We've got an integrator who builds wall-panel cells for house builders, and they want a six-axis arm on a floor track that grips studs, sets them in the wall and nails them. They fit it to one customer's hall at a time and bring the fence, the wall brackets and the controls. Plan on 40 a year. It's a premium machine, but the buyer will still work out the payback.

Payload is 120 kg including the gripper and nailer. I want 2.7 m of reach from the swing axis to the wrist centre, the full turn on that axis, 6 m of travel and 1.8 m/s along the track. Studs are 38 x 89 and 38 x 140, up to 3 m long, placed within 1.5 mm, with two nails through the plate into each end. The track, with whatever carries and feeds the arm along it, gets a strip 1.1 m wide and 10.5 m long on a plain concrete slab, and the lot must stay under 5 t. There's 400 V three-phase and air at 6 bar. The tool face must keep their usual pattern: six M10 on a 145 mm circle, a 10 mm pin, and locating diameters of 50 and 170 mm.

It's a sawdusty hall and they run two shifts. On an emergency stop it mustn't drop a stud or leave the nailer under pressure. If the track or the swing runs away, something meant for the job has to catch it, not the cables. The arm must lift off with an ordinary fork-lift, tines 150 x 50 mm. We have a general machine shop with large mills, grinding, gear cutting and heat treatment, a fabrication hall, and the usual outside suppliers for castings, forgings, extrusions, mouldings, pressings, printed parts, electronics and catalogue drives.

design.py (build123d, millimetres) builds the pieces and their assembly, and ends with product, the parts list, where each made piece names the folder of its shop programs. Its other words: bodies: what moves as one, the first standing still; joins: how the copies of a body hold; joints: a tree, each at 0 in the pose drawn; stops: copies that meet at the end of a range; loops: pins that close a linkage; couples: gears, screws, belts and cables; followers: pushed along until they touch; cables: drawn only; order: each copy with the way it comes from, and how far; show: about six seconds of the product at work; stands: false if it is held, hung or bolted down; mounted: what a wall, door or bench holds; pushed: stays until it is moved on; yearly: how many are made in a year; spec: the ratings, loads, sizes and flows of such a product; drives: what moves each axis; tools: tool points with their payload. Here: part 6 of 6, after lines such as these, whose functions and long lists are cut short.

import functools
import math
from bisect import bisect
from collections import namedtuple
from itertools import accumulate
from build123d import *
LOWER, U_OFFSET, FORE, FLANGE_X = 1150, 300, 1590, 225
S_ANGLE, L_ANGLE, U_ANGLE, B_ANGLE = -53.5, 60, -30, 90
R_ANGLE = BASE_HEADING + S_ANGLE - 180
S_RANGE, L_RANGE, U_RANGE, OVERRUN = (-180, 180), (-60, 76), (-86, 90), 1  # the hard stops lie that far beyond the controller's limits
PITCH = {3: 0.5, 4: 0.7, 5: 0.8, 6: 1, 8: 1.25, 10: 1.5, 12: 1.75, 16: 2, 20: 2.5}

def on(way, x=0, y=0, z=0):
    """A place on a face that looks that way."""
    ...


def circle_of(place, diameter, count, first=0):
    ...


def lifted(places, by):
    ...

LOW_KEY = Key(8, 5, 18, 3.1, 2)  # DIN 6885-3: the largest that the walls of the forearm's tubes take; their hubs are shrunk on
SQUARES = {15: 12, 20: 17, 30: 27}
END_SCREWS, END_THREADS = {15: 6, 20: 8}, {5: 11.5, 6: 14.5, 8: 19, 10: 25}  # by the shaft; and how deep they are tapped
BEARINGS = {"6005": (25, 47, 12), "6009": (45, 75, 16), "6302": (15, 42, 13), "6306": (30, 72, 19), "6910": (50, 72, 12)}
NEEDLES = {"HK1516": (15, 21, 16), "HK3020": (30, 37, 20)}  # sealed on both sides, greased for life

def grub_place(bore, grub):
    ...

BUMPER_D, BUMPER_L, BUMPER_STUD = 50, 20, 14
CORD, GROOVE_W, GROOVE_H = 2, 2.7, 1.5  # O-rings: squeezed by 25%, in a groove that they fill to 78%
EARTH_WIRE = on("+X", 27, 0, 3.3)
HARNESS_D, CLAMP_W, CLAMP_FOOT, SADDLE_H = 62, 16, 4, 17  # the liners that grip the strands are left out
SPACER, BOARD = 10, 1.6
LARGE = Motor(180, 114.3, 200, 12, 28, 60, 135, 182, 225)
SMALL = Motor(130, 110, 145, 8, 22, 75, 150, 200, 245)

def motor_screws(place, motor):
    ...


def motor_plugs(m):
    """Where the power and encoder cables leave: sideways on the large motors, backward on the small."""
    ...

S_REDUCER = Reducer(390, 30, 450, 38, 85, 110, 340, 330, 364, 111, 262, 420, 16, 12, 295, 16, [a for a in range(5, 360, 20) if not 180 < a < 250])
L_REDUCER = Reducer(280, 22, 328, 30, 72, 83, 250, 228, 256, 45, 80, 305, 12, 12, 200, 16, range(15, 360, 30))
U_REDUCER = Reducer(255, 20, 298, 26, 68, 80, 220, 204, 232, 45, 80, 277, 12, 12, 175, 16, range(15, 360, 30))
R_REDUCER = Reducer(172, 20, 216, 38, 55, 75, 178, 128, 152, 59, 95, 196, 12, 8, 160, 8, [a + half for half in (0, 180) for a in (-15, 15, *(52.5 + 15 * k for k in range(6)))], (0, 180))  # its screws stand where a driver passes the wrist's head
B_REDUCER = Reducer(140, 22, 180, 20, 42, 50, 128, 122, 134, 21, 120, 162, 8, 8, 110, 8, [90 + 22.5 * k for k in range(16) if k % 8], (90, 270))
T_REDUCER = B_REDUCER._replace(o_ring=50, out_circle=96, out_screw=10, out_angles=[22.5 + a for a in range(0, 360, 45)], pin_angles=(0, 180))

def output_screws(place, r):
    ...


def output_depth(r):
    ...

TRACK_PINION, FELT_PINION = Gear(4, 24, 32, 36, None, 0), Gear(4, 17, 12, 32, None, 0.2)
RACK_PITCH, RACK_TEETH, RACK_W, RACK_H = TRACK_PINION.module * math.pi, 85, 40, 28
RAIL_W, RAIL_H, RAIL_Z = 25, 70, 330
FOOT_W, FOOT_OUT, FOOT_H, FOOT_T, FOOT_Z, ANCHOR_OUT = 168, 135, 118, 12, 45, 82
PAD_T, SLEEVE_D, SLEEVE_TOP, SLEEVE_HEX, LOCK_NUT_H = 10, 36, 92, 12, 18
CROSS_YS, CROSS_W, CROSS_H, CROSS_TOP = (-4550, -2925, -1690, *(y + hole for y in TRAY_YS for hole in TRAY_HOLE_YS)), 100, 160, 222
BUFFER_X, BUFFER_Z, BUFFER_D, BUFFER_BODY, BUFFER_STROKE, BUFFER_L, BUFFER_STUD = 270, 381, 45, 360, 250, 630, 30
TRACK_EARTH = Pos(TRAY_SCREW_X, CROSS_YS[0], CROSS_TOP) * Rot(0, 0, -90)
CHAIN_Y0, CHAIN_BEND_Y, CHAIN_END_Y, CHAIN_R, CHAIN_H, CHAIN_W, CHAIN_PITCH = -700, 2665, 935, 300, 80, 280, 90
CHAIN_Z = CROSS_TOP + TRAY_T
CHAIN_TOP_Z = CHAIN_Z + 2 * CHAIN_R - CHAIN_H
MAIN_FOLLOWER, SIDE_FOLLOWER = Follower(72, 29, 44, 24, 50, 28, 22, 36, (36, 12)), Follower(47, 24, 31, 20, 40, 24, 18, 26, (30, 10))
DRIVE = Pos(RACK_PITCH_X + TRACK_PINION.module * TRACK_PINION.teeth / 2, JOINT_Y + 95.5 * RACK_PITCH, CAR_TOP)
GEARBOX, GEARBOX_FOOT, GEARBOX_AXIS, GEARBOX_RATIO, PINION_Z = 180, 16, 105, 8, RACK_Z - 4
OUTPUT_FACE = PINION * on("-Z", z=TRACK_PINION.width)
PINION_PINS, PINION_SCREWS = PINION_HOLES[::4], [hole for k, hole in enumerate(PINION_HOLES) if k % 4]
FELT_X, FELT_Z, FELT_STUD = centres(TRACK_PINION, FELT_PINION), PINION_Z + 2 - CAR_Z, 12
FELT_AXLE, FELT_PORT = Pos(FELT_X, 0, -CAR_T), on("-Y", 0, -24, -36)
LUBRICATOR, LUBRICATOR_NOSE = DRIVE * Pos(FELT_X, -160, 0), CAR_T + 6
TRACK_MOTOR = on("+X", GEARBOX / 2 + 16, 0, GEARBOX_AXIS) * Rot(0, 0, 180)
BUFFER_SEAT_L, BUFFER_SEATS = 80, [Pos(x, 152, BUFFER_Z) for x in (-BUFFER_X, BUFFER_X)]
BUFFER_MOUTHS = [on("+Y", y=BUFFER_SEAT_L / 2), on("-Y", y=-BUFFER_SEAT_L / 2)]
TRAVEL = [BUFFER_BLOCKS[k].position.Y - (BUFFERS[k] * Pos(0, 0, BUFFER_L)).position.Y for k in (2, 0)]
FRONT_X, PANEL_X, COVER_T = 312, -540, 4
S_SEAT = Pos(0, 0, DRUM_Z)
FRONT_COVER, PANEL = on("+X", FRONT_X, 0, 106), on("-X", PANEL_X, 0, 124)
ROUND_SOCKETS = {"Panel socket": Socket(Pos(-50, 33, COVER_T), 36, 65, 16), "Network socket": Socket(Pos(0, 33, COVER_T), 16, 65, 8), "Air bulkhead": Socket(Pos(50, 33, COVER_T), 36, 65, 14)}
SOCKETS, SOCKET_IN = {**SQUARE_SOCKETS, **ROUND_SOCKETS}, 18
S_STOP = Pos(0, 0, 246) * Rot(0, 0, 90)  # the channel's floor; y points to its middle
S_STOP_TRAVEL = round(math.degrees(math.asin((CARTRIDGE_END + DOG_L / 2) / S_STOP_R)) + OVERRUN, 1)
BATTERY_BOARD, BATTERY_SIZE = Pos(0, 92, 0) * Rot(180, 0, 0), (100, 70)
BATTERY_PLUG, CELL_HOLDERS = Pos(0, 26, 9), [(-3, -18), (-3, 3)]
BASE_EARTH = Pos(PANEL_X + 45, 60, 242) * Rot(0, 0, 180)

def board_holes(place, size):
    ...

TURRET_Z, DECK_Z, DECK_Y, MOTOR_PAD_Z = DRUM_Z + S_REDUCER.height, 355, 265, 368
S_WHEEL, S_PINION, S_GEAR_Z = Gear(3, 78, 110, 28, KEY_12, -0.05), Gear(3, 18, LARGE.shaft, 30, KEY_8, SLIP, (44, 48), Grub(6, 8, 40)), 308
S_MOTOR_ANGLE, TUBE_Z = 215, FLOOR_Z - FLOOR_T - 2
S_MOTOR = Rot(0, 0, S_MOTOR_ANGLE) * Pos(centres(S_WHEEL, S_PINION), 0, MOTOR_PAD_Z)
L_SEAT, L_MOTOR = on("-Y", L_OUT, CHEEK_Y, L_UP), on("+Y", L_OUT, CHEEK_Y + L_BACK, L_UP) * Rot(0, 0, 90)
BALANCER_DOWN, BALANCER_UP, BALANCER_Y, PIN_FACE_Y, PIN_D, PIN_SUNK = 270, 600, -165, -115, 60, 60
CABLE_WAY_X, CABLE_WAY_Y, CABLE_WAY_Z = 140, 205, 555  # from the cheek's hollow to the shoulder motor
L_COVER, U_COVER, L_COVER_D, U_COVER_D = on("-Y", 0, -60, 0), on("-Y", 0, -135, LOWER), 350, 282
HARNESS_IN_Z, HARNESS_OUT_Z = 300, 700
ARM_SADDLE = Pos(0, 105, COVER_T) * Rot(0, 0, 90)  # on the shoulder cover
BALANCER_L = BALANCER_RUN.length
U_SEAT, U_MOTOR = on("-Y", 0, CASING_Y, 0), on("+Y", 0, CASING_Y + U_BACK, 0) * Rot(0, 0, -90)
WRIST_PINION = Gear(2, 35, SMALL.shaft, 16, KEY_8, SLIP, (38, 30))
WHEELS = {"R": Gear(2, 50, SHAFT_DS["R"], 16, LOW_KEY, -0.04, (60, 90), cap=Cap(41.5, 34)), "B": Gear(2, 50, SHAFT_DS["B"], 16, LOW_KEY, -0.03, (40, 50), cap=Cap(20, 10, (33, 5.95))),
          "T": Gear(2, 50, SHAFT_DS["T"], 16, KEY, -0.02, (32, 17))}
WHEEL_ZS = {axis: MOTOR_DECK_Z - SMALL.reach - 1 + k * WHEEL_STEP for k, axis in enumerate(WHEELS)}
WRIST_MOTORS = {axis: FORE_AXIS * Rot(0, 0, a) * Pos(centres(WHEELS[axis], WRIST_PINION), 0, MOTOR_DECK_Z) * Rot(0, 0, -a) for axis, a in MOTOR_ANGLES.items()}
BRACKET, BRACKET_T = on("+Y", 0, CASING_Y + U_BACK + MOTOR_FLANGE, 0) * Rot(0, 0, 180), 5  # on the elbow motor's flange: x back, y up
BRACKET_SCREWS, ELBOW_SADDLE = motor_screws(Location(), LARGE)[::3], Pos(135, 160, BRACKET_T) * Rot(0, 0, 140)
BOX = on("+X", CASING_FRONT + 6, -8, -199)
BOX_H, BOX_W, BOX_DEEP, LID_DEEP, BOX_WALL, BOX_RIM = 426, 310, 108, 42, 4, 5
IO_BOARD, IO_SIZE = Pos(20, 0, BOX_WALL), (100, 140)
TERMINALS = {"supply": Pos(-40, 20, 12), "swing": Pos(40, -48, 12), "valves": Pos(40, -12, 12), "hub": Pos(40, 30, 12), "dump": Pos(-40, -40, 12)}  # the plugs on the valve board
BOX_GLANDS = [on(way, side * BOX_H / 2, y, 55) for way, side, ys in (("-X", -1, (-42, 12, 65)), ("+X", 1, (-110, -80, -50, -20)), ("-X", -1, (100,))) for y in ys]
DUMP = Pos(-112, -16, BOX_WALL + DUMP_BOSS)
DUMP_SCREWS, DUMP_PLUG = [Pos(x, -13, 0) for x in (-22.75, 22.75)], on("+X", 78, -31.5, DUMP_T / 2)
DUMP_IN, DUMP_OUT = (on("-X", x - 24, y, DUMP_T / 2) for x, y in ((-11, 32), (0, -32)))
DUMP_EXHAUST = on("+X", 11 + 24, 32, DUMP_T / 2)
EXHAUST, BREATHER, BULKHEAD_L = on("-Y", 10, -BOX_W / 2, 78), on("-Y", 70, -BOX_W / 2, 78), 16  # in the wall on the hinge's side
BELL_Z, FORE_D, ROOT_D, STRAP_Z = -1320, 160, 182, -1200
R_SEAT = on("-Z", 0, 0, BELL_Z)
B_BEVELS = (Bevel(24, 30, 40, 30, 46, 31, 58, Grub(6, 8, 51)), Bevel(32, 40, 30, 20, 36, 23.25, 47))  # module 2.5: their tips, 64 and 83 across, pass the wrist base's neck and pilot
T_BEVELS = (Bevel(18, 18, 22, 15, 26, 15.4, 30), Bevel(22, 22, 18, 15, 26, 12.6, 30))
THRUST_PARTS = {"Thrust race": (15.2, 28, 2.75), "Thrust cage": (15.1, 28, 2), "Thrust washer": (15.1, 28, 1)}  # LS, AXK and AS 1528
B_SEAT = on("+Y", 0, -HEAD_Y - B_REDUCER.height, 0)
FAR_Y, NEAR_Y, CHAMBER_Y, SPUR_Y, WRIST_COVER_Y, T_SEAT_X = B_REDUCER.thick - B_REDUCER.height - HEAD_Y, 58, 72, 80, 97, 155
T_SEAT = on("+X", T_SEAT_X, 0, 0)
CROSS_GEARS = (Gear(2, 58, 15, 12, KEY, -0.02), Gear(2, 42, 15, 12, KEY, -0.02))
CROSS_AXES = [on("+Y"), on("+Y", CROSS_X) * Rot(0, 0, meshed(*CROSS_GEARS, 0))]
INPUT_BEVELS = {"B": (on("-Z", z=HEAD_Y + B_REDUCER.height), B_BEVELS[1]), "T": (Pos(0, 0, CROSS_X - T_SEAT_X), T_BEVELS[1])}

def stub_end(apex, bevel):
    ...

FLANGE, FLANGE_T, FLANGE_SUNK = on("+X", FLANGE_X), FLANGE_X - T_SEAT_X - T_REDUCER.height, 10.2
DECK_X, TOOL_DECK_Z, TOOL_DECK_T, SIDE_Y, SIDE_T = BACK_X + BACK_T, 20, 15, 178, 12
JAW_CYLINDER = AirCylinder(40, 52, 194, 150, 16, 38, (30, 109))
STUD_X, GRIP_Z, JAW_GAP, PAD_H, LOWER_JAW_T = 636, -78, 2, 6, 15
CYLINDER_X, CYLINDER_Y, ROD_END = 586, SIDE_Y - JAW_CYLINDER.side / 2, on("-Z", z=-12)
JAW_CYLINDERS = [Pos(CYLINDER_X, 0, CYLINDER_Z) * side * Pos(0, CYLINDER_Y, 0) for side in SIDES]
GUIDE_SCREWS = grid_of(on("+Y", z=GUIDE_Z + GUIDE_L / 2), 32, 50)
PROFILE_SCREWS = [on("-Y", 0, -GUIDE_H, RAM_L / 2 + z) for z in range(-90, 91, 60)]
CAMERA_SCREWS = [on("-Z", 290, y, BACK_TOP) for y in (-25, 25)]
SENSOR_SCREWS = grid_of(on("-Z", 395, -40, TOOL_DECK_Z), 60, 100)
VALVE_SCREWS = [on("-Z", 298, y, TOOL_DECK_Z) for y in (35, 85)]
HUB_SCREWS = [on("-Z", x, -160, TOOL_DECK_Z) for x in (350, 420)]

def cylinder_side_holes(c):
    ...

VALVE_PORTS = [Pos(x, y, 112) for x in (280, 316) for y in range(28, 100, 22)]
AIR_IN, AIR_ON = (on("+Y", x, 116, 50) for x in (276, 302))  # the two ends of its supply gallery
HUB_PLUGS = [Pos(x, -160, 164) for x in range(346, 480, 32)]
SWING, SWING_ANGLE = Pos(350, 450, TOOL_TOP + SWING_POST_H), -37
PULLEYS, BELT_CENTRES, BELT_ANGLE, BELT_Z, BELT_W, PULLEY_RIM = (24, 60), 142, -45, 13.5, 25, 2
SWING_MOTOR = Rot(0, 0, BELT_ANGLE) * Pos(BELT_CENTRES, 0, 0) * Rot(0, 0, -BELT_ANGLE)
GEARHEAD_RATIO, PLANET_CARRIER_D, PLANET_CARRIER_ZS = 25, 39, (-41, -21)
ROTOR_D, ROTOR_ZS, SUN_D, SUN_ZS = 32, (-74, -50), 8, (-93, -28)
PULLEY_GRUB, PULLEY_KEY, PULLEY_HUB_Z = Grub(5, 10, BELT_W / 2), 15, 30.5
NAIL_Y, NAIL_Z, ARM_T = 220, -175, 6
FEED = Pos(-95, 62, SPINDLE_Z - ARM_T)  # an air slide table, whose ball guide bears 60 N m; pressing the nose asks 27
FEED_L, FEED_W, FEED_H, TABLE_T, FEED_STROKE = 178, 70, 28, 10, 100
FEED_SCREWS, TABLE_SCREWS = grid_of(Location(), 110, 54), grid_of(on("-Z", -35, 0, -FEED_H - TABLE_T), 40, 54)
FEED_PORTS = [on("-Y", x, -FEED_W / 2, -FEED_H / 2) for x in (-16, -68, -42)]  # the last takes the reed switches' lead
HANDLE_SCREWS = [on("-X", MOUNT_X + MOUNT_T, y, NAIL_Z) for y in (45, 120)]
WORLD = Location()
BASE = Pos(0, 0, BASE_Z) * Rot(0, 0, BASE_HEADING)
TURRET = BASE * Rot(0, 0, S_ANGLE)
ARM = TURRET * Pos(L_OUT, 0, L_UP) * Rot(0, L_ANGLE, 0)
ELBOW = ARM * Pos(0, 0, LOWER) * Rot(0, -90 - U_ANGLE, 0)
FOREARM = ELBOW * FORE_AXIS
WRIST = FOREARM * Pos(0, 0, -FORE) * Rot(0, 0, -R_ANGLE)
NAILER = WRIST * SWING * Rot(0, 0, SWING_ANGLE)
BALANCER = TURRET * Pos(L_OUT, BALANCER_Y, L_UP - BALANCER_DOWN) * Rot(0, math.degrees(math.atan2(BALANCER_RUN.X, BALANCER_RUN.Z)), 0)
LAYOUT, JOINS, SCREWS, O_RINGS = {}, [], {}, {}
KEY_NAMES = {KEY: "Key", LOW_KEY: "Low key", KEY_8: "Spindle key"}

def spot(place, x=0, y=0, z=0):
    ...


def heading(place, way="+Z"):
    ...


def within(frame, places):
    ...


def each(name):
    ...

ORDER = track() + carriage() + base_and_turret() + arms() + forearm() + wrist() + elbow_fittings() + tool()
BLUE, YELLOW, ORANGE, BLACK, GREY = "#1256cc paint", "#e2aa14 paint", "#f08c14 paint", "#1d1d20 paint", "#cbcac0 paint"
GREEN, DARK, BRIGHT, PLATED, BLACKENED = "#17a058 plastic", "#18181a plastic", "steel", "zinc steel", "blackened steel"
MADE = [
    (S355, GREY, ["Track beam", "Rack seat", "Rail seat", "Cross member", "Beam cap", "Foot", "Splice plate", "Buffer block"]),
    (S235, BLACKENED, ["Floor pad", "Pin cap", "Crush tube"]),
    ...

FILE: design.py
def threads(places, d, depth, male=False, pitch=None):
    return [{"male": male, "d": d, "pitch": pitch or PITCH[d], "from": spot(place), "to": spot(place, z=-depth)} for place in places]


def grub_thread(bore, grub):
    return threads([grub_place(bore, grub)], grub.d, grub.length)


def stub_thread(apex, bevel):
    return threads([stub_end(apex, bevel)], END_SCREWS[bevel.bore], END_THREADS[END_SCREWS[bevel.bore]])


def bought(name, finish, kg, holes=(), material="steel"):
    return {"bought": name, "finish": finish, "material": material, "grams": round(1000 * kg), **({"threads": holes} if holes else {})}


def motor_parts(size, m, name, rotor, *masses):
    return {f"{size} motor rotor": bought(name, BRIGHT, rotor, threads([on("-Z", z=-m.reach)], 8, 20)), **{f"{size} motor {part}": bought(name, BLACK, kg) for part, kg in zip(("stator", "brake", "encoder"), masses)}}


def reducer_parts(axis, r, case, carrier, gear, race, seal):
    name, holes = f"cycloidal reducer {r.flange}, {REDUCTION[axis]}:1, with main bearings", threads(output_screws(Pos(0, 0, r.height), r), r.out_screw, output_depth(r))
    return {f"{axis} reducer case": bought(name, BLUE, case), f"{axis} reducer carrier": bought(name, BLUE, carrier, holes * (r is not B_REDUCER)), f"{axis} reducer input": bought(name, BRIGHT, gear, stub_thread(*INPUT_BEVELS[axis]) if axis in INPUT_BEVELS else ()),
            f"{axis} reducer bearing": bought(name, BRIGHT, race), f"{axis} reducer seal": bought(name, "black rubber", seal, material="rubber NBR")}


def cylinder_parts(name, label, kg, body_holes, slide_holes):
    return {f"{name} cylinder body": bought(label, "aluminium", 0.6 * kg, body_holes, "aluminium"), f"{name} cylinder slide": bought(label, BRIGHT, 0.4 * kg, slide_holes)}


def follower_parts(roller, nut, f, kg, nut_kg):
    return {roller: bought(f"cam follower NUKRE{f.d}, with eccentric collar", BRIGHT, kg, threads([Pos(0, 0, -f.collar_length)], f.stud, f.length - f.collar_length, True, 1.5)),
            nut: bought(f"thin nut M{f.stud} x 1.5", PLATED, nut_kg, threads([Pos(0, 0, f.nut[1])], f.stud, f.nut[1], pitch=1.5))}


def socket_thread(name):
    return threads([Location()], SOCKETS[name].size, SOCKET_IN, True, 1.5)


REDUCTION = {"S": 35.6, "L": 219, "U": 201, "R": 81, "B": 63, "T": 51}
GEARBOX_NAME, CARRIER, GAS, ENCLOSURE = f"hypoid servo gearbox {GEARBOX_RATIO}:1, with a long bearing neck and flange output", "cable carrier 80 x 280, R250", "gas balancer 116, 195 stroke, 25 to 30 kN", "polycarbonate enclosure 16 x 12 x 6 in, IP66"
FELT_SET, WIPER, JAW_GUIDE = "felt lubricating pinion, module 4, 17 teeth, on its axle", "wiper for a 25 x 70 flat rail, with scraper, felt, oil store and nipple", "ball profile rail guide 20, one long block, rail tapped from below"
SWING_DRIVE, COIL_NAILER = f"servo gear motor 48 V 200 W, planetary {GEARHEAD_RATIO}:1, with brake, encoder and driver", "pneumatic coil framing nailer, 0.6 MPa, with air trigger and nose safety"
BLACK_SCREWS = ("Hexagon bolt M20x65", "Cap screw M12x60")  # of the base and its reducer
BOUGHT = {
    **{name: {"bought": f"{standard} M{d}x{length}", **({"finish": BLACKENED} if name in BLACK_SCREWS else {})} for name, (standard, d, length) in SCREWS.items()},  # cap screws are 12.9, the rest 10.9; all take thread-locker, which no join names
    **{name: {"bought": f"ORING {bore}x{CORD}"} for name, bore in O_RINGS.items()},
    **motor_parts("Large", LARGE, "AC servo motor 400 V 4.4 kW, 4500 rpm at most, with 24 V brake, absolute encoder, shaft seal and thermal protector", 6, 12.5, 3.5, 0.6),
    **motor_parts("Small", SMALL, "AC servo motor 400 V 1.8 kW, 4500 rpm at most, with 24 V brake, absolute encoder, shaft seal and thermal protector", 2.6, 6, 1.5, 0.4),
    **reducer_parts("S", S_REDUCER, 27, 46, 4.5, 1.6, 0.04), **reducer_parts("L", L_REDUCER, 14.5, 32, 1, 1, 0.024), **reducer_parts("U", U_REDUCER, 11, 24, 1.5, 0.9, 0.022),
    **reducer_parts("R", R_REDUCER, 6, 7, 0.65, 0.5, 0.013), **reducer_parts("B", B_REDUCER, 2.3, 6, 0.27, 0.23, 0.008), **reducer_parts("T", T_REDUCER, 2.3, 6, 0.22, 0.23, 0.008),

    **{f"Bearing {size} {side} ring": bought(f"ball bearing {size}-2RS", BRIGHT, share * 4.6e-6 * (outer ** 2 - bore ** 2) * width) for size, (bore, outer, width) in BEARINGS.items() for side, share in (("inner", 0.3), ("outer", 0.7))},
    **{f"Needle bearing {size}": bought(f"sealed drawn cup needle bearing {size}-2RS, {bore} x {outer} x {width}", BRIGHT, kg) for (size, (bore, outer, width)), kg in zip(NEEDLES.items(), (0.015, 0.04))},
    **{f"{axis} bevel {part}": bought(f"spiral bevel reducer set {pair[0].teeth}:{pair[1].teeth}", BRIGHT, kg, bevel.grub and grub_thread(SQUARES[bevel.bore], bevel.grub))
       for axis, pair, masses in (("B", B_BEVELS, (0.25, 0.38)), ("T", T_BEVELS, (0.06, 0.09))) for part, bevel, kg in zip(("pinion", "wheel"), pair, masses)},
    **cylinder_parts("Jaw", "compact air cylinder 40 x 150, side mounting, with two reed switches", 1.1, threads(cylinder_side_holes(JAW_CYLINDER), 6, 10), threads([ROD_END], 8, 13)),
    "Jaw guide block": bought(JAW_GUIDE, BRIGHT, 0.45, threads(GUIDE_SCREWS, 5, 10)), "Jaw rail": bought(JAW_GUIDE, BRIGHT, 0.55, threads(PROFILE_SCREWS, 6, 10)),
    **cylinder_parts("Feed", "air slide table, twin cylinder 16 x 100, with recirculating ball guide and two reed switches", 1.5, threads(FEED_SCREWS, 6, 12), threads(TABLE_SCREWS, 6, TABLE_T - 0.1)),
    **follower_parts("Cam roller", "Roller nut", MAIN_FOLLOWER, 1.04, 0.06), **follower_parts("Side roller", "Side roller nut", SIDE_FOLLOWER, 0.4, 0.035),
    **{name: bought(f"parallel key DIN6885{'-3' * (key is LOW_KEY)} A {key.width} x {key.height} x {key.length}, steel C45", BRIGHT, 7.3e-6 * key.width * key.height * key.length) for key, name in KEY_NAMES.items()},
    "Levelling sleeve": bought("levelling sleeve M36 x 2", PLATED, 0.4, threads([Pos(0, 0, SLEEVE_TOP - SLEEVE_HEX)], SLEEVE_D, SLEEVE_TOP - SLEEVE_HEX - PAD_T, True, 2)),
    "Levelling lock nut": bought("thin nut M36 x 2", PLATED, 0.22, threads([Pos(0, 0, LOCK_NUT_H)], SLEEVE_D, LOCK_NUT_H, pitch=2)),
    "Anchor": bought("bonded anchor M20 with washer and two nuts", PLATED, 0.8),
    "Riser dowel": bought("dowel pin ISO2338 16 h8 x 80", BRIGHT, 0.125),
    "Base dowel": bought("dowel pin ISO2338 16 h8 x 40", BRIGHT, 0.062),
    "Carrier pin": bought("dowel pin ISO2338 8 h8 x 20", BRIGHT, 0.008),
    "Flange pin": bought("dowel pin ISO2338 10 h8 x 24", BRIGHT, 0.015),
    **{name: bought("needle thrust bearing AXK1528 with race LS1528 and washer AS1528", BRIGHT, kg) for name, kg in zip(THRUST_PARTS, (0.009, 0.004, 0.003))},
    "Disc spring": bought("disc spring DIN2093 C 31.5 x 16.3 x 0.8, free height 1.85, fitted 1.2", BLACKENED, 0.0036, material="spring steel"),
    "Spacer ring": bought("shim ring DIN988 15 x 21 x 2", BRIGHT, 0.0026),
    "Hard washer": {"bought": "ISO7089 M10"},  # 300 HV
    "End washer M5": bought("extra large washer ISO7094 M5", PLATED, 0.0036),
    "End washer M10": bought("extra large washer ISO7094 M10", PLATED, 0.019),
    "Wide washer": bought("heavy washer DIN7349 M5", PLATED, 0.0024),
    "End washer M6": bought("heavy washer DIN7349 M6", PLATED, 0.005),
    "End washer M8": bought("extra large washer ISO7094 M8", PLATED, 0.013),
    "Forearm seal": bought("shaft seal 45 x 62 x 7", "black rubber", 0.018, material="rubber NBR"),
    "Root seal": bought("shaft seal 45 x 75 x 8", "black rubber", 0.035, material="rubber NBR"),
    "Head seal": bought("shaft seal 50 x 62 x 7", "black rubber", 0.013, material="rubber NBR"),
    "Tube seal": bought("shaft seal 75 x 90 x 8", "black rubber", 0.03, material="rubber NBR"),
    "Earth lug": bought("ring lug M8, 10 mm2, tinned", "nickel", 0.006, material="copper"),
    "Harness collar": bought("split harness clamp 62, with rubber liner", DARK, 0.08, material="PA6"),
    "Harness saddle": bought("split harness clamp 60 x 26, with rubber liner", DARK, 0.03, material="PA6"),
    "Dump valve": bought("3/2 solenoid valve G1/4, 24 V 2 W, normally closed, with piped exhaust", DARK, 0.25, material="aluminium"),
    "Exhaust silencer": bought("exhaust silencer on a sealed bulkhead fitting M20, for 12 hose", DARK, 0.03, threads([Location()], 20, BULKHEAD_L, True, 1.5), "PA6"),
    "Breather": bought("membrane vent plug M20, IP66", DARK, 0.007, threads([Location()], 20, 9, True, 1.5), "PA6"),
    "Wiper housing": bought(WIPER, BLACKENED, 0.6), "Wiper felt": bought(WIPER, "#d9d4c2 plastic", 0.004, material="felt"),
    "Rail oiler": bought("felt rail oiler", "brass", 0.5, material="brass"),
    "Buffer": bought("hydraulic safety shock absorber 45 x 250, 5.7 kJ a stroke, stud M24 x 2", BLACKENED, 4.1, threads([Location()], 24, BUFFER_STUD, True, 2)),
    "Bumper": bought("polyurethane stop bumper 50 x 20, stud M10", "black rubber", 0.07, threads([Location()], 10, BUMPER_STUD, True), "TPU"),
    "Track gearbox case": bought(GEARBOX_NAME, "#8d8c86 paint", 21, threads(motor_screws(TRACK_MOTOR, LARGE), LARGE.screw, 20)),
    "Track gearbox output": bought(GEARBOX_NAME, BRIGHT, 7.5, threads(within(OUTPUT_FACE, PINION_SCREWS), 10, 15)), "Track gearbox input": bought(GEARBOX_NAME, BRIGHT, 0.6),
    "Felt pinion": bought(FELT_SET, "#d9d4c2 plastic", 0.045, material="felt"), "Felt axle": bought(FELT_SET, PLATED, 0.33, threads([on("-Z")], 10, FELT_STUD, True)),
    "Lubricator": bought("gas-driven grease cartridge 125 ml, one year, stud M10", DARK, 0.22, threads([Location()], 10, 12, True), "PA6"),
    "Carrier fixed run": bought(CARRIER, DARK, 11, material="PA6-GF30"), "Carrier moving run": bought(CARRIER, DARK, 9, material="PA6-GF30"),
    "Main motor socket": bought("heavy-duty connector 24B, 9 contacts 1000 V 70 A, 6 of 16 A and earth, with keyed plug", "#8d9094 paint", 0.8, material="aluminium"),
    "Wrist motor socket": bought("heavy-duty connector 16B, 9 contacts 690 V 40 A, 6 of 16 A and earth, with keyed plug", "#8d9094 paint", 0.6, material="aluminium"),
    "Encoder socket": bought("heavy-duty connector 10B, screened, 42 signal contacts, with keyed plug", "#8d9094 paint", 0.5, material="aluminium"),
    "Panel socket": bought("circular socket M36, 7 contacts 63 V 16 A, with keyed plug", "nickel", 0.25, socket_thread("Panel socket")),
    "Network socket": bought("gigabit Ethernet bulkhead socket, X-coded, thread M16, with keyed plug", "nickel", 0.06, socket_thread("Network socket")),
    "Air bulkhead": bought("bulkhead air coupling M36, bore 10", "nickel", 0.35, socket_thread("Air bulkhead"), "brass"),
    "Cable gland": bought("cable gland M20", DARK, 0.01, threads([Location()], 20, 9, True, 1.5), "PA6"),
    "Gland nut": bought("gland lock nut M20 x 1.5", "nickel", 0.008, threads([Location()], 20, 4, pitch=1.5), "brass"),
    "Hood insert": {"bought": "INSERT M4x6"},
    "Board spacer": bought("male-female hexagon standoff M3 x 10 + 5, brass", "brass", 0.002, threads([Location()], 3, 5, True) + threads([Pos(0, 0, SPACER)], 3, 7), "brass"),
    "Balancer rod": bought(GAS, BLUE, 12), "Balancer cylinder": bought(GAS, BLUE, 24),
    **{f"Eye bearing {side} ring": bought("maintenance-free spherical plain bearing GE45-UK-2RS, 45 x 68 x 32", BRIGHT, kg) for side, kg in (("inner", 0.21), ("outer", 0.18))},
    "Grease plug": bought("taper screw plug M10, with sealant", BRIGHT, 0.004, threads([Location()], 10, 8, True)),
    "Air filter": bought("air filter and oiler G3/8, with bracket", "#b9b6a8 paint", 0.9, material="aluminium"),
    "Box body": bought(ENCLOSURE, "#b4b6b8 plastic", 1.5, threads(board_holes(IO_BOARD * Pos(0, 0, 6), IO_SIZE), 3, 7) + threads([DUMP * s for s in DUMP_SCREWS], 4, 11) + threads([*BOX_GLANDS, EXHAUST, BREATHER], 20, BOX_WALL, pitch=1.5), "PC"),
    "Box lid": bought(ENCLOSURE, "#4b4f5c plastic", 0.9, material="PC"), "Box latch": bought(ENCLOSURE, "#c4c6c8 plastic", 0.02, material="PC"),
    "Screw sleeve": bought("flanged spacer sleeve 6.6 x 10.8 x 8", PLATED, 0.006),
    "Hose strap": bought("rubber hose strap with clip", "black rubber", 0.035, material="rubber EPDM"),
    "Depth sensor": bought("depth camera 24 V 8 W, gigabit Ethernet", "#8fb0dc paint", 1.4, threads(lifted(SENSOR_SCREWS, -TOOL_DECK_T), 6, 12), "aluminium"),
    "Valve terminal": bought("valve terminal, two 5/3 closed-centre valves and two 5/2 valves, six coils 24 V 1 W, with check valves and a 0.4 MPa regulator", DARK, 1.1, threads(lifted(VALVE_SCREWS, -TOOL_DECK_T), 6, 12), "aluminium"),
    "Sensor hub": bought("sensor hub 24 V, eight inputs, with a gigabit Ethernet switch that powers two cameras", DARK, 0.6, threads(lifted(HUB_SCREWS, -TOOL_DECK_T), 6, 12), "PA6"),
    "Camera": bought("code-reading camera 24 V 5 W, with light", BLACK, 0.6, threads(lifted(CAMERA_SCREWS, -8), 6, 9), "aluminium"),
    "Swing motor case": bought(SWING_DRIVE, BLACK, 1.7, threads(circle_of(Location(), 70, 4, 45), 5, 10)), "Swing motor shaft": bought(SWING_DRIVE, BRIGHT, 0.24), "Swing motor rotor": bought(SWING_DRIVE, BRIGHT, 0.16),
    **{f"{size} pulley": bought(f"timing pulley 5M, {teeth} teeth, {BELT_W} mm belt, bored to order, keyway", BLACKENED, kg, holes)
       for size, teeth, kg, holes in zip(("Small", "Large"), PULLEYS, (0.21, 1.45), (grub_thread(14, PULLEY_GRUB), ()))},
    "Belt": bought(f"timing belt round-tooth 5 mm, {BELT_W} wide, polyurethane with carbon cords, endless, 500 long, 100 teeth", "black rubber", 0.04, material="TPU"),
    "Nailer body": bought(COIL_NAILER, "#a4a7ab paint", 2.2, threads(HANDLE_SCREWS, 8, 16), "aluminium"), "Nailer cap": bought(COIL_NAILER, "#c22a1c paint", 0.5, material="aluminium"),
    "Nailer deflector": bought(COIL_NAILER, DARK, 0.04, material="PA6"), "Nailer magazine": bought(COIL_NAILER, BLACK, 1.5)}
CUT_THREADS = {"Foot": threads([Pos(ANCHOR_OUT, 0, FOOT_T)], SLEEVE_D, FOOT_T, pitch=2), "Buffer seat": threads(BUFFER_MOUTHS, 24, BUFFER_SEAT_L / 2, pitch=2),
               "Connector panel": [thread for s in ROUND_SOCKETS.values() for thread in threads([s.place], s.size, COVER_T, pitch=1.5)]}
PIECES = {name: {"folder": name.lower().replace(" ", "_"), "material": material, "finish": finish, **({"threads": CUT_THREADS[name]} if name in CUT_THREADS else {})} for material, finish, names in MADE for name in names}
BODIES = {}
for piece_name, copies in LAYOUT.items():
    for copy, (carrier_body, _) in zip(each(piece_name), copies):
        BODIES.setdefault(carrier_body, []).append(copy)


def hinge(name, fixed, moves, place, way="+Z", limits=None, drawn=0):
    return {"name": name, "type": "hinge", "on": fixed, "moves": moves, "at": spot(place), "axis": heading(place, way), **({"range": [v - drawn for v in limits]} if limits else {})}


def slide(name, fixed, moves, place, way, limits):
    return {"name": name, "type": "slide", "on": fixed, "moves": moves, "at": spot(place), "axis": heading(place, way), "range": [round(v, 2) for v in limits]}


def shaft(name, fixed, place):
    return hinge(name, fixed, name, place)


def couple(follows, drive, ratio, follower, driver, **words):
    return {"follows": follows, "drive": drive, "ratio": round(ratio, 5), "between": [follower, driver], **words}


def part_on(body, name):
    return next(copy for copy in each(name) if copy in BODIES[body])


def servo(axis, size, rated, peak, speed, **words):
    rotor = part_on(f"{axis} rotor", f"{size} motor rotor")
    return {"joint": axis, "by": [rotor.replace("rotor", "stator"), rotor], "rated": rated, "peak": peak, "speed": speed, "brake": True, **words}


def balancer_length(angle):
    return math.sqrt(BALANCER_UP ** 2 + BALANCER_DOWN ** 2 + 2 * BALANCER_UP * BALANCER_DOWN * math.cos(math.radians(angle)))


# The ranges are the bare arm's; where the tool, its hoses or the track are in the way the controller narrows them
JOINTS = [
    slide("track", "track", "carriage", Pos(0, 0, RAIL_Z), "+Y", TRAVEL),
    hinge("S", "carriage", "turret", BASE * S_SEAT, "+Z", S_RANGE, S_ANGLE),
    hinge("S stop", "carriage", "S stop", BASE * Pos(0, 0, S_STOP.position.Z), "+Z", (-S_STOP_TRAVEL, S_STOP_TRAVEL)),
    hinge("L", "turret", "lower arm", ARM, "+Y", L_RANGE, L_ANGLE),
    hinge("U", "lower arm", "elbow", ELBOW, "-Y", U_RANGE, U_ANGLE),
    hinge("R", "elbow", "wrist base", FOREARM * R_SEAT, "+Z", (-360, 360), R_ANGLE),
    hinge("B", "wrist base", "wrist housing", WRIST, "-Y", (-125, 125), B_ANGLE),
    hinge("T", "wrist housing", "tool", WRIST * FLANGE, "+Z", (-360, 360)),
    *(slide(f"jaw {k}", "tool", f"jaw {k}", WRIST * place, "-Z", (0, JAW_CYLINDER.stroke)) for k, place in enumerate(JAW_CYLINDERS, 1)),
    hinge("swing", "tool", "swing", NAILER, "+Z", (-70, 0), SWING_ANGLE),
    slide("feed", "swing", "nailer", NAILER * FEED, "+X", (0, FEED_STROKE)),
    hinge("balancer swing", "turret", "balancer rod", BALANCER, "+Y", (-90, 12)),
    slide("balancer stroke", "balancer rod", "balancer cylinder", BALANCER, "+Z", (balancer_length(L_RANGE[1]) - BALANCER_L, balancer_length(0) - BALANCER_L)),
    shaft("track pinion", "carriage", DRIVE), shaft("track rotor", "carriage", DRIVE * TRACK_MOTOR), shaft("felt pinion", "carriage", DRIVE * FELT_AXLE * Pos(0, 0, FELT_Z)),
    shaft("S gear", "turret", TURRET * S_SEAT), shaft("S rotor", "turret", TURRET * S_MOTOR), shaft("L rotor", "turret", TURRET * L_MOTOR), shaft("U rotor", "elbow", ELBOW * U_MOTOR),
    *(shaft(f"{axis} shaft", "elbow", FOREARM * Pos(0, 0, z)) for axis, z in WHEEL_ZS.items()),
    *(shaft(f"{axis} rotor", "elbow", ELBOW * place) for axis, place in WRIST_MOTORS.items()),
    shaft("B input", "wrist housing", WRIST * B_SEAT), shaft("T input", "wrist housing", WRIST * T_SEAT),
    *(shaft(f"cross shaft {k}", "wrist housing", WRIST * axis * Pos(0, 0, NEAR_Y)) for k, axis in enumerate(CROSS_AXES, 1)),
    shaft("swing motor", "tool", WRIST * SWING * SWING_MOTOR), shaft("swing rotor", "tool", WRIST * SWING * SWING_MOTOR * Pos(0, 0, ROTOR_ZS[1]))]
B_BEVEL_RATIO, T_BEVEL_RATIO = (pair[1].teeth / pair[0].teeth for pair in (B_BEVELS, T_BEVELS))
# The B and T shafts also turn with the axes that they pass through; the controller makes that good, and each couple names one drive only
COUPLES = [
    couple("track pinion", "track", 360 / (TRACK_PINION.teeth * RACK_PITCH), "Track pinion-1", "Rack-6"),
    couple("felt pinion", "track pinion", -TRACK_PINION.teeth / FELT_PINION.teeth, "Felt pinion-1", "Track pinion-1"),
    couple("track rotor", "track pinion", GEARBOX_RATIO, "Track gearbox input-1", "Track gearbox output-1", unit=True),
    *(couple(gear, axis, REDUCTION[axis], f"{axis} reducer input-1", f"{axis} reducer carrier-1", unit=True) for axis, gear in zip("SLURBT", ("S gear", "L rotor", "U rotor", "R shaft", "B input", "T input"))),
    couple("S rotor", "S gear", -S_WHEEL.teeth / S_PINION.teeth, "S pinion-1", "S wheel-1"),
    couple("B shaft", "B input", B_BEVEL_RATIO, "B bevel pinion-1", "B bevel wheel-1", unit=True),
    couple("cross shaft 2", "T input", -T_BEVEL_RATIO, "T bevel pinion-2", "T bevel wheel-2", unit=True),
    couple("cross shaft 1", "cross shaft 2", -CROSS_GEARS[1].teeth / CROSS_GEARS[0].teeth, "Cross wheel-1", "Cross pinion-1"),
    couple("T shaft", "cross shaft 1", -T_BEVEL_RATIO, "T bevel pinion-1", "T bevel wheel-1", unit=True),
    *(couple(f"{axis} rotor", f"{axis} shaft", -WHEELS[axis].teeth / WRIST_PINION.teeth, part_on(f"{axis} rotor", "Wrist pinion"), f"{axis} wheel-1") for axis in WHEELS),
    {"follows": "swing motor", "drive": "swing", "between": ["Small pulley-1", "Large pulley-1"], "belt": "Belt-1"},
    couple("swing rotor", "swing motor", GEARHEAD_RATIO, "Swing motor rotor-1", "Swing motor shaft-1", unit=True)]
# At 400 V and 1.35 N m an ampere the large motors give 28.4 N m on 21 A and 71 at the peak on 53 A; the small ones 11.5 on 8.5 A and 28.7 on 21 A. They hold the rated
# torque to 1500 rpm and the rated power from there to 4500, where they induce 370 V; the top speeds below ask 4200 at most. The reducers pass on 85%, and their own ratings cap the rest.
DRIVES = [
    servo("track", "Large", 4000, 10000, 2000), servo("S", "Large", 3100, 7800, 125), servo("L", "Large", 5200, 12000, 115), servo("U", "Large", 4800, 9300, 125),
    servo("R", "Small", 880, 2200, 182), servo("B", "Small", 880, 2000, 175, **{"with": "R"}), servo("T", "Small", 520, 1300, 265, **{"with": "B"}),
    *({"joint": f"jaw {k}", "by": [f"Jaw cylinder body-{k}", f"Jaw cylinder slide-{k}"], "rated": 630, "peak": 750, "speed": 300, "brake": False} for k in (1, 2)),
    {"joint": "swing", "by": ["Swing motor case-1", "Swing motor rotor-1"], "rated": 32, "peak": 45, "speed": 280, "brake": True},
    {"joint": "feed", "by": ["Feed cylinder body-1", "Feed cylinder slide-1"], "rated": 121, "peak": 161, "speed": 400, "brake": False}]


# ======== Cables and hoses ========
def via(body, frame, *points):
    return [(body, Vector(spot(frame, *point))) for point in points]


def into(body, plug, lead=25):
    return via(body, plug, (0, 0, lead), (0, 0, 0))


def headings(stations):
    legs = [b - a for (_, a), (_, b) in zip(stations, stations[1:])]
    return [legs[0].normalized(), *((a / a.length ** 2 + b / b.length ** 2).normalized() for a, b in zip(legs, legs[1:])), legs[-1].normalized()]


def beside(stations, out, turn):
    """A strand of a bundle, that far out from its middle."""
    across, strand = Vector(1, 0, 0), []
    for (body, point), way in zip(stations, headings(stations)):
        across = (across - way * across.dot(way)).normalized()
        strand.append((body, point + (across * math.cos(math.radians(turn)) + way.cross(across) * math.sin(math.radians(turn))) * out))
    return strand


def cable(d, finish, *legs):
    stations = [station for leg in legs for station in leg]
    return {"d": d, "finish": finish, "through": [[body, [round(c, 1) + 0 for c in point], [round(c, 3) + 0 for c in way]] for (body, point), way in zip(stations, headings(stations))]}


def cable_tie(finish, run, k, bundle):
    """Round that station of a bundle; it is drawn as a cord."""
    return cable(4, finish, [beside(run, bundle / 2 + 1, turn)[k] for turn in range(0, 361, 45)])


def trailing(d, finish, x, tied, *end):
    """From the cabinet along the trough, and through the carrier. x: its place across the carrier; tied: in the trough's bundle, which is twisted."""
    bend, r, level = Pos(0, CHAIN_BEND_Y, CHAIN_Z + CHAIN_R), CHAIN_R - CHAIN_H / 2, CHAIN_Z + CHAIN_H / 2
    trough = [station for k, (_, middle) in enumerate(TROUGH_RUN) for station in via("track", Pos(middle) * Rot(0, 135 - 45 * k, 0), (tied[0], 0, tied[1]))]
    turn = via("carriage", bend, (x, -150, -r), *((x, r * math.sin(math.radians(a)), -r * math.cos(math.radians(a))) for a in range(0, 181, 45)), *((x, y, r) for y in range(-200, CHAIN_END_Y - CHAIN_BEND_Y, -290)), (x, CHAIN_END_Y - CHAIN_BEND_Y + 50, r))
    return cable(d, finish, trough, via("track", WORLD, (x, CHAIN_Y0 - 100, level), (x, CHAIN_Y0 + 60, level), (x, -300, level)), turn, *end)


BLACK_CABLE, GREY_CABLE, ORANGE_CABLE, BLUE_HOSE, RED_CABLE = "black rubber", "#55585c plastic", "#ee7418 plastic", "#1a5fe0 plastic", "#a3261c plastic"
EARTH_CABLE, NYLON = "#8fae1e plastic", "#e8e6dc plastic"
# The bundles that are tied: in the trough, over the elbow box, and down the forearm into the slack loop round the wrist
TROUGH_BUNDLE, TOOL_BUNDLE = 62, 32
TROUGH_RUN = via("track", WORLD, *((40, y, CROSS_TOP + TROUGH_BUNDLE / 2 + 5) for y in (CROSS_YS[0], -3030, -2640, -2230, -1550, -1400)))
OVER_BOX = via("elbow", ELBOW, (265, 285, -20), (345, 245, 112), (450, 135, 162), (505, 60, 135))
TOOL_RUN = (via("elbow", ELBOW, (430, -140, -560), (320, -172, -750), *((U_OFFSET, -172, z) for z in (-900, STRAP_Z + 100, STRAP_Z - 30)))
            + via("wrist base", WRIST, (85, -160, 190), (0, -195, 50), (-120, -130, -5), (-155, 10, -12)) + via("tool", WRIST, (-143, 140, -21), (-120, 220, -65), (-42, 300, -100)))
LARGE_PLUGS, SMALL_PLUGS = motor_plugs(LARGE), motor_plugs(SMALL)
OUTER_ENDS = {name: BASE * PANEL * s.place * Pos(0, 0, s.out) for name, s in SOCKETS.items()}
INNER_ENDS = {name: BASE * PANEL * s.place * on("-Z", z=-SOCKET_IN) for name, s in SOCKETS.items()}
SUPPLY_LINES = {"Main motor socket": (BLACK_CABLE, -108, (1, 16)), "Wrist motor socket": (ORANGE_CABLE, -78, (-5, -22)), "Encoder socket": (BLACK_CABLE, -30, (15, -16)),
                "Panel socket": (BLACK_CABLE, -8, (-21, -10)), "Network socket": (GREY_CABLE, 32, (-1, -3)), "Air bulkhead": (BLUE_HOSE, 12, (17, 0))}
TRUNK = (via("carriage", BASE, (-370, -15, 88), (-230, 0, 76), (-85, 0, 58), (-25, 0, 82), (0, 0, TUBE_Z + 2)) + via("turret", TURRET, (0, 0, 260), (0, 0, MOTOR_PAD_Z + 22))
         + via("turret", TURRET, (25, -35, 500), (115, -80, 590)) + via("lower arm", ARM * L_COVER * ARM_SADDLE, *((x, 0, SADDLE_H) for x in (-90, 0, 130)))
         + via("lower arm", ARM, (0, -47, HARNESS_IN_Z), (0, 2, 366), (0, 14, 570), (0, 62, HARNESS_OUT_Z), (35, 150, 765), (-35, 310, 825))  # a slack loop, which the elbow takes up as it folds
         + via("elbow", ELBOW, (-260, 240, 40)) + via("elbow", ELBOW * BRACKET * ELBOW_SADDLE, *((x, 0, SADDLE_H) for x in (-70, 0, 50))))
TO_TURRET = 7  # the station at which the turret's leads leave the trunk
IN_ROWS = (8, 9, 10, 11, 12, 19, 20, 21)  # here it lies flat, in the saddles and under the balancer's sweep
GLANDS = [ELBOW * BOX * gland for gland in BOX_GLANDS]
BOARD_PLACE = ELBOW * BOX * IO_BOARD * Pos(0, 0, 6 + BOARD)


def strand(contacts, out, turn, row, stations=len(TRUNK)):
    """row: its place across and over the middle, where the trunk lies flat."""
    up, way, course = Vector(heading(ARM, "+Y")), headings(TRUNK), beside(TRUNK, out, turn)
    for k in IN_ROWS:
        course[k] = (TRUNK[k][0], TRUNK[k][1] + way[k].cross(up).normalized() * row[0] + up * row[1])
    return into("carriage", contacts)[::-1] + course[:stations]


def motor_lead(k, n, stations, *legs):
    """To the arm's motor n. k: 0 for power with the brake's cores, 1 for the encoder."""
    if k:
        return cable(6, GREY_CABLE, strand(INNER_ENDS["Encoder socket"] * Pos(10 * n - 25, 0, 0), 22, 60 * n + 30, ((-24, -17, -10, 10)[n - 2], -8), stations), *legs)
    socket, d = ("Main motor socket", 16) if n < 3 else ("Wrist motor socket", 12)
    row = ((-20, 4), (-5, 6), (7, 6), (19, 6))[n - 2]
    return cable(d, BLACK_CABLE, strand(INNER_ENDS[socket] * Pos(25 * (n % 3 - 1), 0, 0), 14.5, 120 * n + 60 * (n // 3), row, stations), *legs)


def arm_motor_leads():
    leads = []
    for k in (0, 1):
        lead = lambda *course: leads.append(motor_lead(k, *course))
        s_plug, l_plug, u_plug = (place * LARGE_PLUGS[k] for place in (TURRET * S_MOTOR, TURRET * L_MOTOR, ELBOW * U_MOTOR))
        lead(0, TO_TURRET, via("turret", TURRET * S_MOTOR, (-128, 14 * k, 190), (-40, 14 * k, 275 - 8 * k)), via("turret", s_plug, *[[(-100, 0, 0), (-70, 0, 68), (-18, 0, 62)], [(-58, 8, 0), (-45, 4, 42), (-10, 0, 46)]][k]), into("turret", s_plug, 18))
        lead(1, TO_TURRET, via("turret", TURRET, (18, 50, 470 + 14 * k), (55, 165, 535 + 14 * k), (CABLE_WAY_X, CABLE_WAY_Y, CABLE_WAY_Z - 6 + 14 * k), (203, 226, 553 + 12 * k), (230, 298 + 14 * k, 534 + 22 * k)),
             via("turret", l_plug, (0, 90, 18), (0, 77, 50), (0, 45, 63), (0, 13, 50)), into("turret", l_plug, 18))
        lead(2, len(TRUNK), via("elbow", u_plug, *[[(60, 28, 84), (19, 8, 62)], [(95, 30, 135), (15, 5, 95)]][k]), into("elbow", u_plug, 15))
        for n, place in enumerate(WRIST_MOTORS.values(), 3):
            plug = ELBOW * place * SMALL_PLUGS[k]
            lead(n, len(TRUNK), via("elbow", ELBOW, (110, 140 + place.position.Y / 6, 235 - 12 * n + 10 * k)), via("elbow", plug, (-85, 12, 82), (-22, 2, 62)), into("elbow", plug, 15))
    return leads


def to_the_tool(n):
    """One of five lines. From the strap to their plugs they are 1.5 to 1.8 m long, and at work the wrist takes those 1 m away at most."""
    return beside(TOOL_RUN, 10, 72 * n)


def over_the_box(n):
    return beside(OVER_BOX, 9, 120 * n)


def out_of_box(k, terminal):
    return into("elbow", BOARD_PLACE * terminal, 12)[::-1] + via("elbow", GLANDS[k], (0, 0, -45), (0, 0, 0), (0, 0, 50))


def valve_hose(k, *legs):
    return cable(6, BLACK_CABLE, into("tool", WRIST * VALVE_PORTS[k], 10)[::-1], *legs)


def hub_lead(k, *legs):
    return cable(6, (BLACK_CABLE, GREY_CABLE)[k % 2], into("tool", WRIST * HUB_PLUGS[k], 10)[::-1], *legs)


def tool_lines():
    tool, feed_ports = functools.partial(via, "tool", WRIST), within(NAILER * FEED, FEED_PORTS)
    jaw_ports = [[WRIST * Pos(x, 0, JAW_CYLINDER.high) * place for x in (-12, 12)] for place in JAW_CYLINDERS]
    behind_valves = lambda k, z: tool((70, 300 - 12 * k, -80 + 6 * k), (185, 250 - 10 * k, z - 60), (248, 175, z - 4), (253, 110, z), (253, 10, z))
    coil = [(500 + 6 * k / 4 + 36 * math.cos(k * math.pi / 2), 510 - 30 * math.cos(k * math.pi / 2) + k, 32 - 42 * math.sin(k * math.pi / 2)) for k in range(14)]
    return [
        cable(12, BLUE_HOSE, into("elbow", ELBOW * BOX * DUMP * DUMP_OUT, 10)[::-1], via("elbow", GLANDS[0], (0, 0, -12), (0, 0, 25), (0, 0, 50)),
              via("elbow", ELBOW, (510, -85, 150), (490, -160, 200), (460, -255, 183), (435, -285, 110), (410, -255, -20), (380, -215, -200), (350, -200, -420)), to_the_tool(0)[1:],
              tool((70, 320, -95), (190, 265, -20), (266, 190, 40)), into("tool", WRIST * AIR_IN)),
        cable(12, BLUE_HOSE, into("tool", WRIST * AIR_ON)[::-1], tool((298, 215, 35), (252, 265, -50), (218, 335, -98)), into("nailer", NAILER * on("-Y", -47, -26, NAIL_Z), 40)),
        cable(10, ORANGE_CABLE, out_of_box(3, TERMINALS["swing"]), to_the_tool(1), tool((90, 280, -105), (250, 235, -60), (385, 225, -12), (444, 262, -5)), into("tool", WRIST * SWING * SWING_MOTOR * on("-Y", 0, -30, -80), 20)),
        cable(8, BLACK_CABLE, out_of_box(4, TERMINALS["valves"]), to_the_tool(2), behind_valves(0, 44), tool((256, -25, 45), (282, -45, 47), (307, -25, 49)), into("tool", WRIST * on("-Y", 310, 14, 50), 15)),
        cable(8, RED_CABLE, out_of_box(5, TERMINALS["hub"]), to_the_tool(3), behind_valves(1, 82), tool((253, -105, 82), (268, -146, 82)), into("tool", WRIST * on("-X", 330, -160, 82), 20)),
        cable(6, GREY_CABLE, strand(INNER_ENDS["Network socket"], 24, 180, (16, -8)), via("elbow", ELBOW, (90, 215, 175), (230, 275, 95)), over_the_box(2)[1:3], via("elbow", GLANDS[7], (0, 0, 60), (0, 0, 0), (0, 0, -60)),
              via("elbow", GLANDS[6], (0, 0, -60), (0, 0, 0), (0, 0, 50)), to_the_tool(4), behind_valves(2, 94), tool((253, -105, 98), (268, -146, 106)), into("tool", WRIST * on("-X", 330, -160, 110), 20)),
        *(valve_hose(2 + 4 * k, tool((322 + 15 * k, 95 - 8 * k, 150), (410, 115 + 20 * k, 175 - 20 * k), (490, 140 + 8 * k, 180 + 8 * k), (550 + 16 * k, 150, 177 + 10 * k)), into("tool", jaw_ports[0][k], 20)) for k in (0, 1)),
        *(valve_hose(1 + 4 * k, tool((290 + 30 * k, 20, 146), (322 + 14 * k, -60, 140), (342 + 8 * k, -127, 120), (420, -131, 112 + 10 * k), (485 - 5 * k, -133, 172 + 9 * k), (550 + 16 * k, -148, 177 + 10 * k)),
                     into("tool", jaw_ports[1][k], 20)) for k in (0, 1)),  # these pass behind the depth sensor
        *(valve_hose(3 + 4 * k, tool((272 + 25 * k, 125, 150), (262 - 8 * k, 205, 135), (256 - 10 * k, 275, 35), (238 - 22 * k, 350, -52)), into("swing", feed_ports[k], 70)) for k in (0, 1)),
        valve_hose(0, tool((294, 42, 146), (355, 105, 154), (420, 175, 165), (490, 250, 152), (542, 330, 115), (548, 410, 45), *coil, (490, 543, -25)), via("nailer", NAILER, (30, 150, NAIL_Z + 48), (-25, 145, NAIL_Z + 52)),
                   into("nailer", NAILER * Pos(-47, 145, NAIL_Z + 21), 15)),
        hub_lead(0, tool((332, -150, 205), (250, -130, 235), (160, -70, 225), (135, -20, 217), (165, 0, 215), (200, 0, 215)), into("tool", WRIST * on("-X", 262, 0, 215))),
        hub_lead(1, tool((372, -140, 205), (340, -100, 175), (315, -60, 120)), into("tool", WRIST * on("-X", 350, -40, 100), 15)),
        hub_lead(2, tool((450, -168, 208), (600, -165, 165), (680, -162, 182), (712, -160, 168), (700, -158, 135), (645, -154, 85)), into("tool", WRIST * on("+X", 612, -154, 70), 15)),
        hub_lead(3, tool((436, -135, 200), (420, -40, 190), (450, 40, 175), (545, 62, 120)), into("tool", WRIST * on("-Y", CYLINDER_X, SIDE_Y - JAW_CYLINDER.side, 100), 15)),
        hub_lead(4, tool((468, -125, 218), (400, 20, 205), (300, 140, 185), (246, 215, 135), (236, 280, 35), (226, 352, -60)), into("swing", feed_ports[2], 70))]

# Supply, from the floor cabinet, which is left out; each rail has its breaker there. Its stop circuit cuts the amplifiers and the 24 and 48 V,
# so that the brakes close and the dump valve vents the nailer, while the jaws' valves spring to their closed centre and hold each jaw where it is, open or gripping:
#   400 V, 3 phases: seven servo amplifiers, which give a large motor 21 A and for 3 s 53 A, a small one 8.5 and 21 A. An orange cable of 4 x 6 + 2 x 1 mm2 goes to the track motor,
#   one of 16 cores, 10 x 6 + 6 x 1 mm2, to the main motor socket (S, L, U; 70 A contacts) and one of 10 x 2.5 + 6 x 0.75 mm2 to the wrist motor socket (40 A contacts).
#   From there a lead for 90 C goes to each motor, 4 x 6 + 2 x 1 mm2 to a large one and 4 x 2.5 + 2 x 0.75 mm2 to a small one; six in a bundle, they carry 25 and 15 A for good
#   earth: a core in each motor cable and lead, and a wire of its own to the track's lug and to the base's
#   24 V 6 A, brake supply, with an output for each of the seven brakes: a screened pair in the motor cable, two 16 A contacts in its socket, and the pair in the motor's lead
#   5 V 2 A, encoders: one cable to the track motor, one to the encoder socket and from there a lead to each; the battery board keeps them at 3.6 V while the supply is off
#   24 V 3 A and the bus, panel socket: the valve board in the elbow box, whose seven outputs work the valve terminal's six coils and the dump valve; it passes both on to the sensor hub (cameras, reed switches)
#   48 V 5 A, panel socket: over the valve board to the swing motor's own driver
#   gigabit Ethernet, network socket: one cable through the arm and the elbow box to the switch in the sensor hub, for the pictures of both cameras
#   air, 6 bar: bulkhead, filter and oiler, dump valve in the elbow box, which exhausts through a silencer outside it, valve terminal, nailer.
#   Two 5/3 valves work the jaws, and two 5/2 valves the trigger (one port is plugged) and, at 4 bar, the feed
#   grease: from the cartridge on the carriage to the felt pinion's axle
CABLES = [
    *(trailing(SOCKETS[name].cable, *line, into("carriage", OUTER_ENDS[name], 15)) for name, line in SUPPLY_LINES.items()),
    *(trailing(d, finish, x, tied, via("carriage", WORLD, (x + 15, 860, CHAIN_TOP_Z + 62)), via("carriage", DRIVE * TRACK_MOTOR * LARGE_PLUGS[k], (0, -25, 75 + 30 * k)), into("carriage", DRIVE * TRACK_MOTOR * LARGE_PLUGS[k]))
      for k, (d, finish, x, tied) in enumerate(((16, ORANGE_CABLE, 80, (-22, 9)), (10, BLACK_CABLE, 110, (-11, 0))))),
    trailing(6, EARTH_CABLE, 60, (-8, -8), via("carriage", WORLD, (60, 860, CHAIN_TOP_Z + 100), (60, 680, 1030)), into("carriage", BASE * BASE_EARTH * EARTH_WIRE)),
    cable(6, EARTH_CABLE, into("track", TRACK_EARTH * EARTH_WIRE, 120)),
    cable(6, NYLON, via("carriage", LUBRICATOR, (0, 0, -LUBRICATOR_NOSE), (0, 0, -LUBRICATOR_NOSE - 4), (0, 8, -58), (0, 28, -66)), into("carriage", DRIVE * FELT_AXLE * FELT_PORT, 50)),
    *arm_motor_leads(),
    cable(4, RED_CABLE, into("carriage", INNER_ENDS["Encoder socket"] * Pos(0, -10, 0), 15)[::-1], via("carriage", BASE * PANEL * BATTERY_BOARD, (0, 70, 55)), into("carriage", BASE * PANEL * BATTERY_BOARD * Pos(0, 0, SPACER + BOARD) * BATTERY_PLUG, 15)),
    cable(10, GREY_CABLE, strand(INNER_ENDS["Panel socket"], 25.5, 300, (24, -6)), via("elbow", ELBOW, (90, 200, 190), (230, 262, 108)), over_the_box(1)[1:3], via("elbow", ELBOW, (500, 78, 125)), out_of_box(2, TERMINALS["supply"])[::-1]),
    cable(12, BLUE_HOSE, strand(INNER_ENDS["Air bulkhead"], 0, 0, (0, -6)), via("elbow", ELBOW, (20, 205, 195), (130, 250, 60), (130, 325, -140), (130, 325, -345), (190, 290, -415)), into("elbow", ELBOW * on("-Z", 250, 255, -302))),
    cable(12, BLUE_HOSE, into("elbow", ELBOW * Pos(250, 255, -142))[::-1], over_the_box(0)[:3], via("elbow", ELBOW, (505, 30, 130)), via("elbow", GLANDS[1], (0, 0, 50), (0, 0, 25), (0, 0, -12)), into("elbow", ELBOW * BOX * DUMP * DUMP_IN, 10)),
    cable(12, BLUE_HOSE, into("elbow", ELBOW * BOX * DUMP * DUMP_EXHAUST, 10)[::-1], via("elbow", ELBOW * BOX, (-14, -8, 72), (10, -70, 80)), into("elbow", ELBOW * BOX * EXHAUST * on("-Z", z=-BULKHEAD_L))),
    cable(4, BLACK_CABLE, into("elbow", ELBOW * BOX * DUMP * DUMP_PLUG, 8)[::-1], via("elbow", ELBOW * BOX, (5, -62, 52), (24, -42, 62), (2, -30, 58)), into("elbow", BOARD_PLACE * TERMINALS["dump"], 12)),
    *tool_lines(),
    cable(3, BLACK_CABLE, via("elbow", FOREARM * Rot(0, 0, 100), (85, 0, STRAP_Z), (99, 0, STRAP_Z - 20), (114, 0, STRAP_Z - 55)), [(TOOL_RUN[9][0], TOOL_RUN[9][1] + (0, 0, TOOL_BUNDLE / 2 + 2))]),  # an elastic cord holds the slack loop up
    *(cable_tie(NYLON, TROUGH_RUN, k, TROUGH_BUNDLE) for k in range(1, 5)),
    *(cable_tie(DARK, run, k, TOOL_BUNDLE) for run, stations in ((OVER_BOX, (1, 2)), (TOOL_RUN, (1, 2, 9, 10))) for k in stations)]

product = {
    "name": "Rail-mounted framing arm",
    "yearly": 40,
    "pieces": {**PIECES, **BOUGHT},
    "bodies": BODIES,
    "joins": JOINS,
    "joints": JOINTS,
    "couples": COUPLES,
    "loops": [{"between": ["balancer cylinder", "lower arm"], "at": spot(BALANCER, z=BALANCER_L), "axis": heading(BALANCER, "+Y")}],
    "stops": [*({"joint": "track", "at": round(at, 2), "between": [f"Buffer-{k}", f"Buffer block-{k}"]} for at, k in zip(TRAVEL, (3, 1))),
              *({"joint": "S stop", "at": way * S_STOP_TRAVEL, "between": [f"Stop shoe-{k}", "Stop channel-1"]} for way, k in ((-1, 2), (1, 1)))],
    "followers": [{"joint": "S stop", "between": [shoe, "Turret-1"], "pushed": True} for shoe in each("Stop shoe")],
    "drives": DRIVES,
    "tools": [{"on": "Tool flange-1", "at": spot(WRIST * FLANGE), "payload_kg": 120}],
    "cables": CABLES,
    "order": ORDER,
    "show": [
        {"move": {"L": -28, "U": -2, "R": -R_ANGLE, "B": -116, "T": R_ANGLE, "jaw 1": 150, "jaw 2": 150}, "seconds": 1},
        {"move": {"L": -22, "U": 0, "B": -112}, "seconds": 0.4},
        {"move": {"jaw 1": 89 - JAW_GAP, "jaw 2": 89 - JAW_GAP}, "seconds": 0.3},
        {"move": {"L": -40, "U": 10, "B": -140}, "seconds": 0.5},
        {"move": {"track": -3600, "S": 143.5, "T": 0, "L": -28, "U": 40, "B": -158}, "seconds": 2.4},
        {"move": {"L": -27, "U": 38, "B": -155}, "seconds": 0.2},
        {"move": {"jaw 1": 150, "jaw 2": 150}, "seconds": 0.3},
        {"move": {"L": -59, "U": 4, "B": -132}, "seconds": 0.5},
        {"move": {"L": -52, "U": -22, "B": -30}, "seconds": 0.7},
        {"move": {"L": -45, "U": -13, "B": -32, "swing": -20}, "seconds": 0.4},
        {"move": {"jaw 1": 38 - JAW_GAP, "jaw 2": 38 - JAW_GAP}, "seconds": 0.4},
        {"move": {"feed": 92}, "seconds": 0.3},
        {"move": {"feed": 0, "swing": -26}, "seconds": 0.3},
        {"move": {"feed": 55}, "seconds": 0.2}],
    "stands": False,
    "mounted": each("Floor pad") + each("Anchor"),
    "spec": {"grams": 4000000, "mates": [["Tool flange-1", "PCD 145"]], "volts": 400,
             "flows": [{"of": "air", "bar": 6, "in": spot(OUTER_ENDS["Air bulkhead"], z=-2), "out": spot(INNER_ENDS["Air bulkhead"], z=-2), "bore": 8}]}}
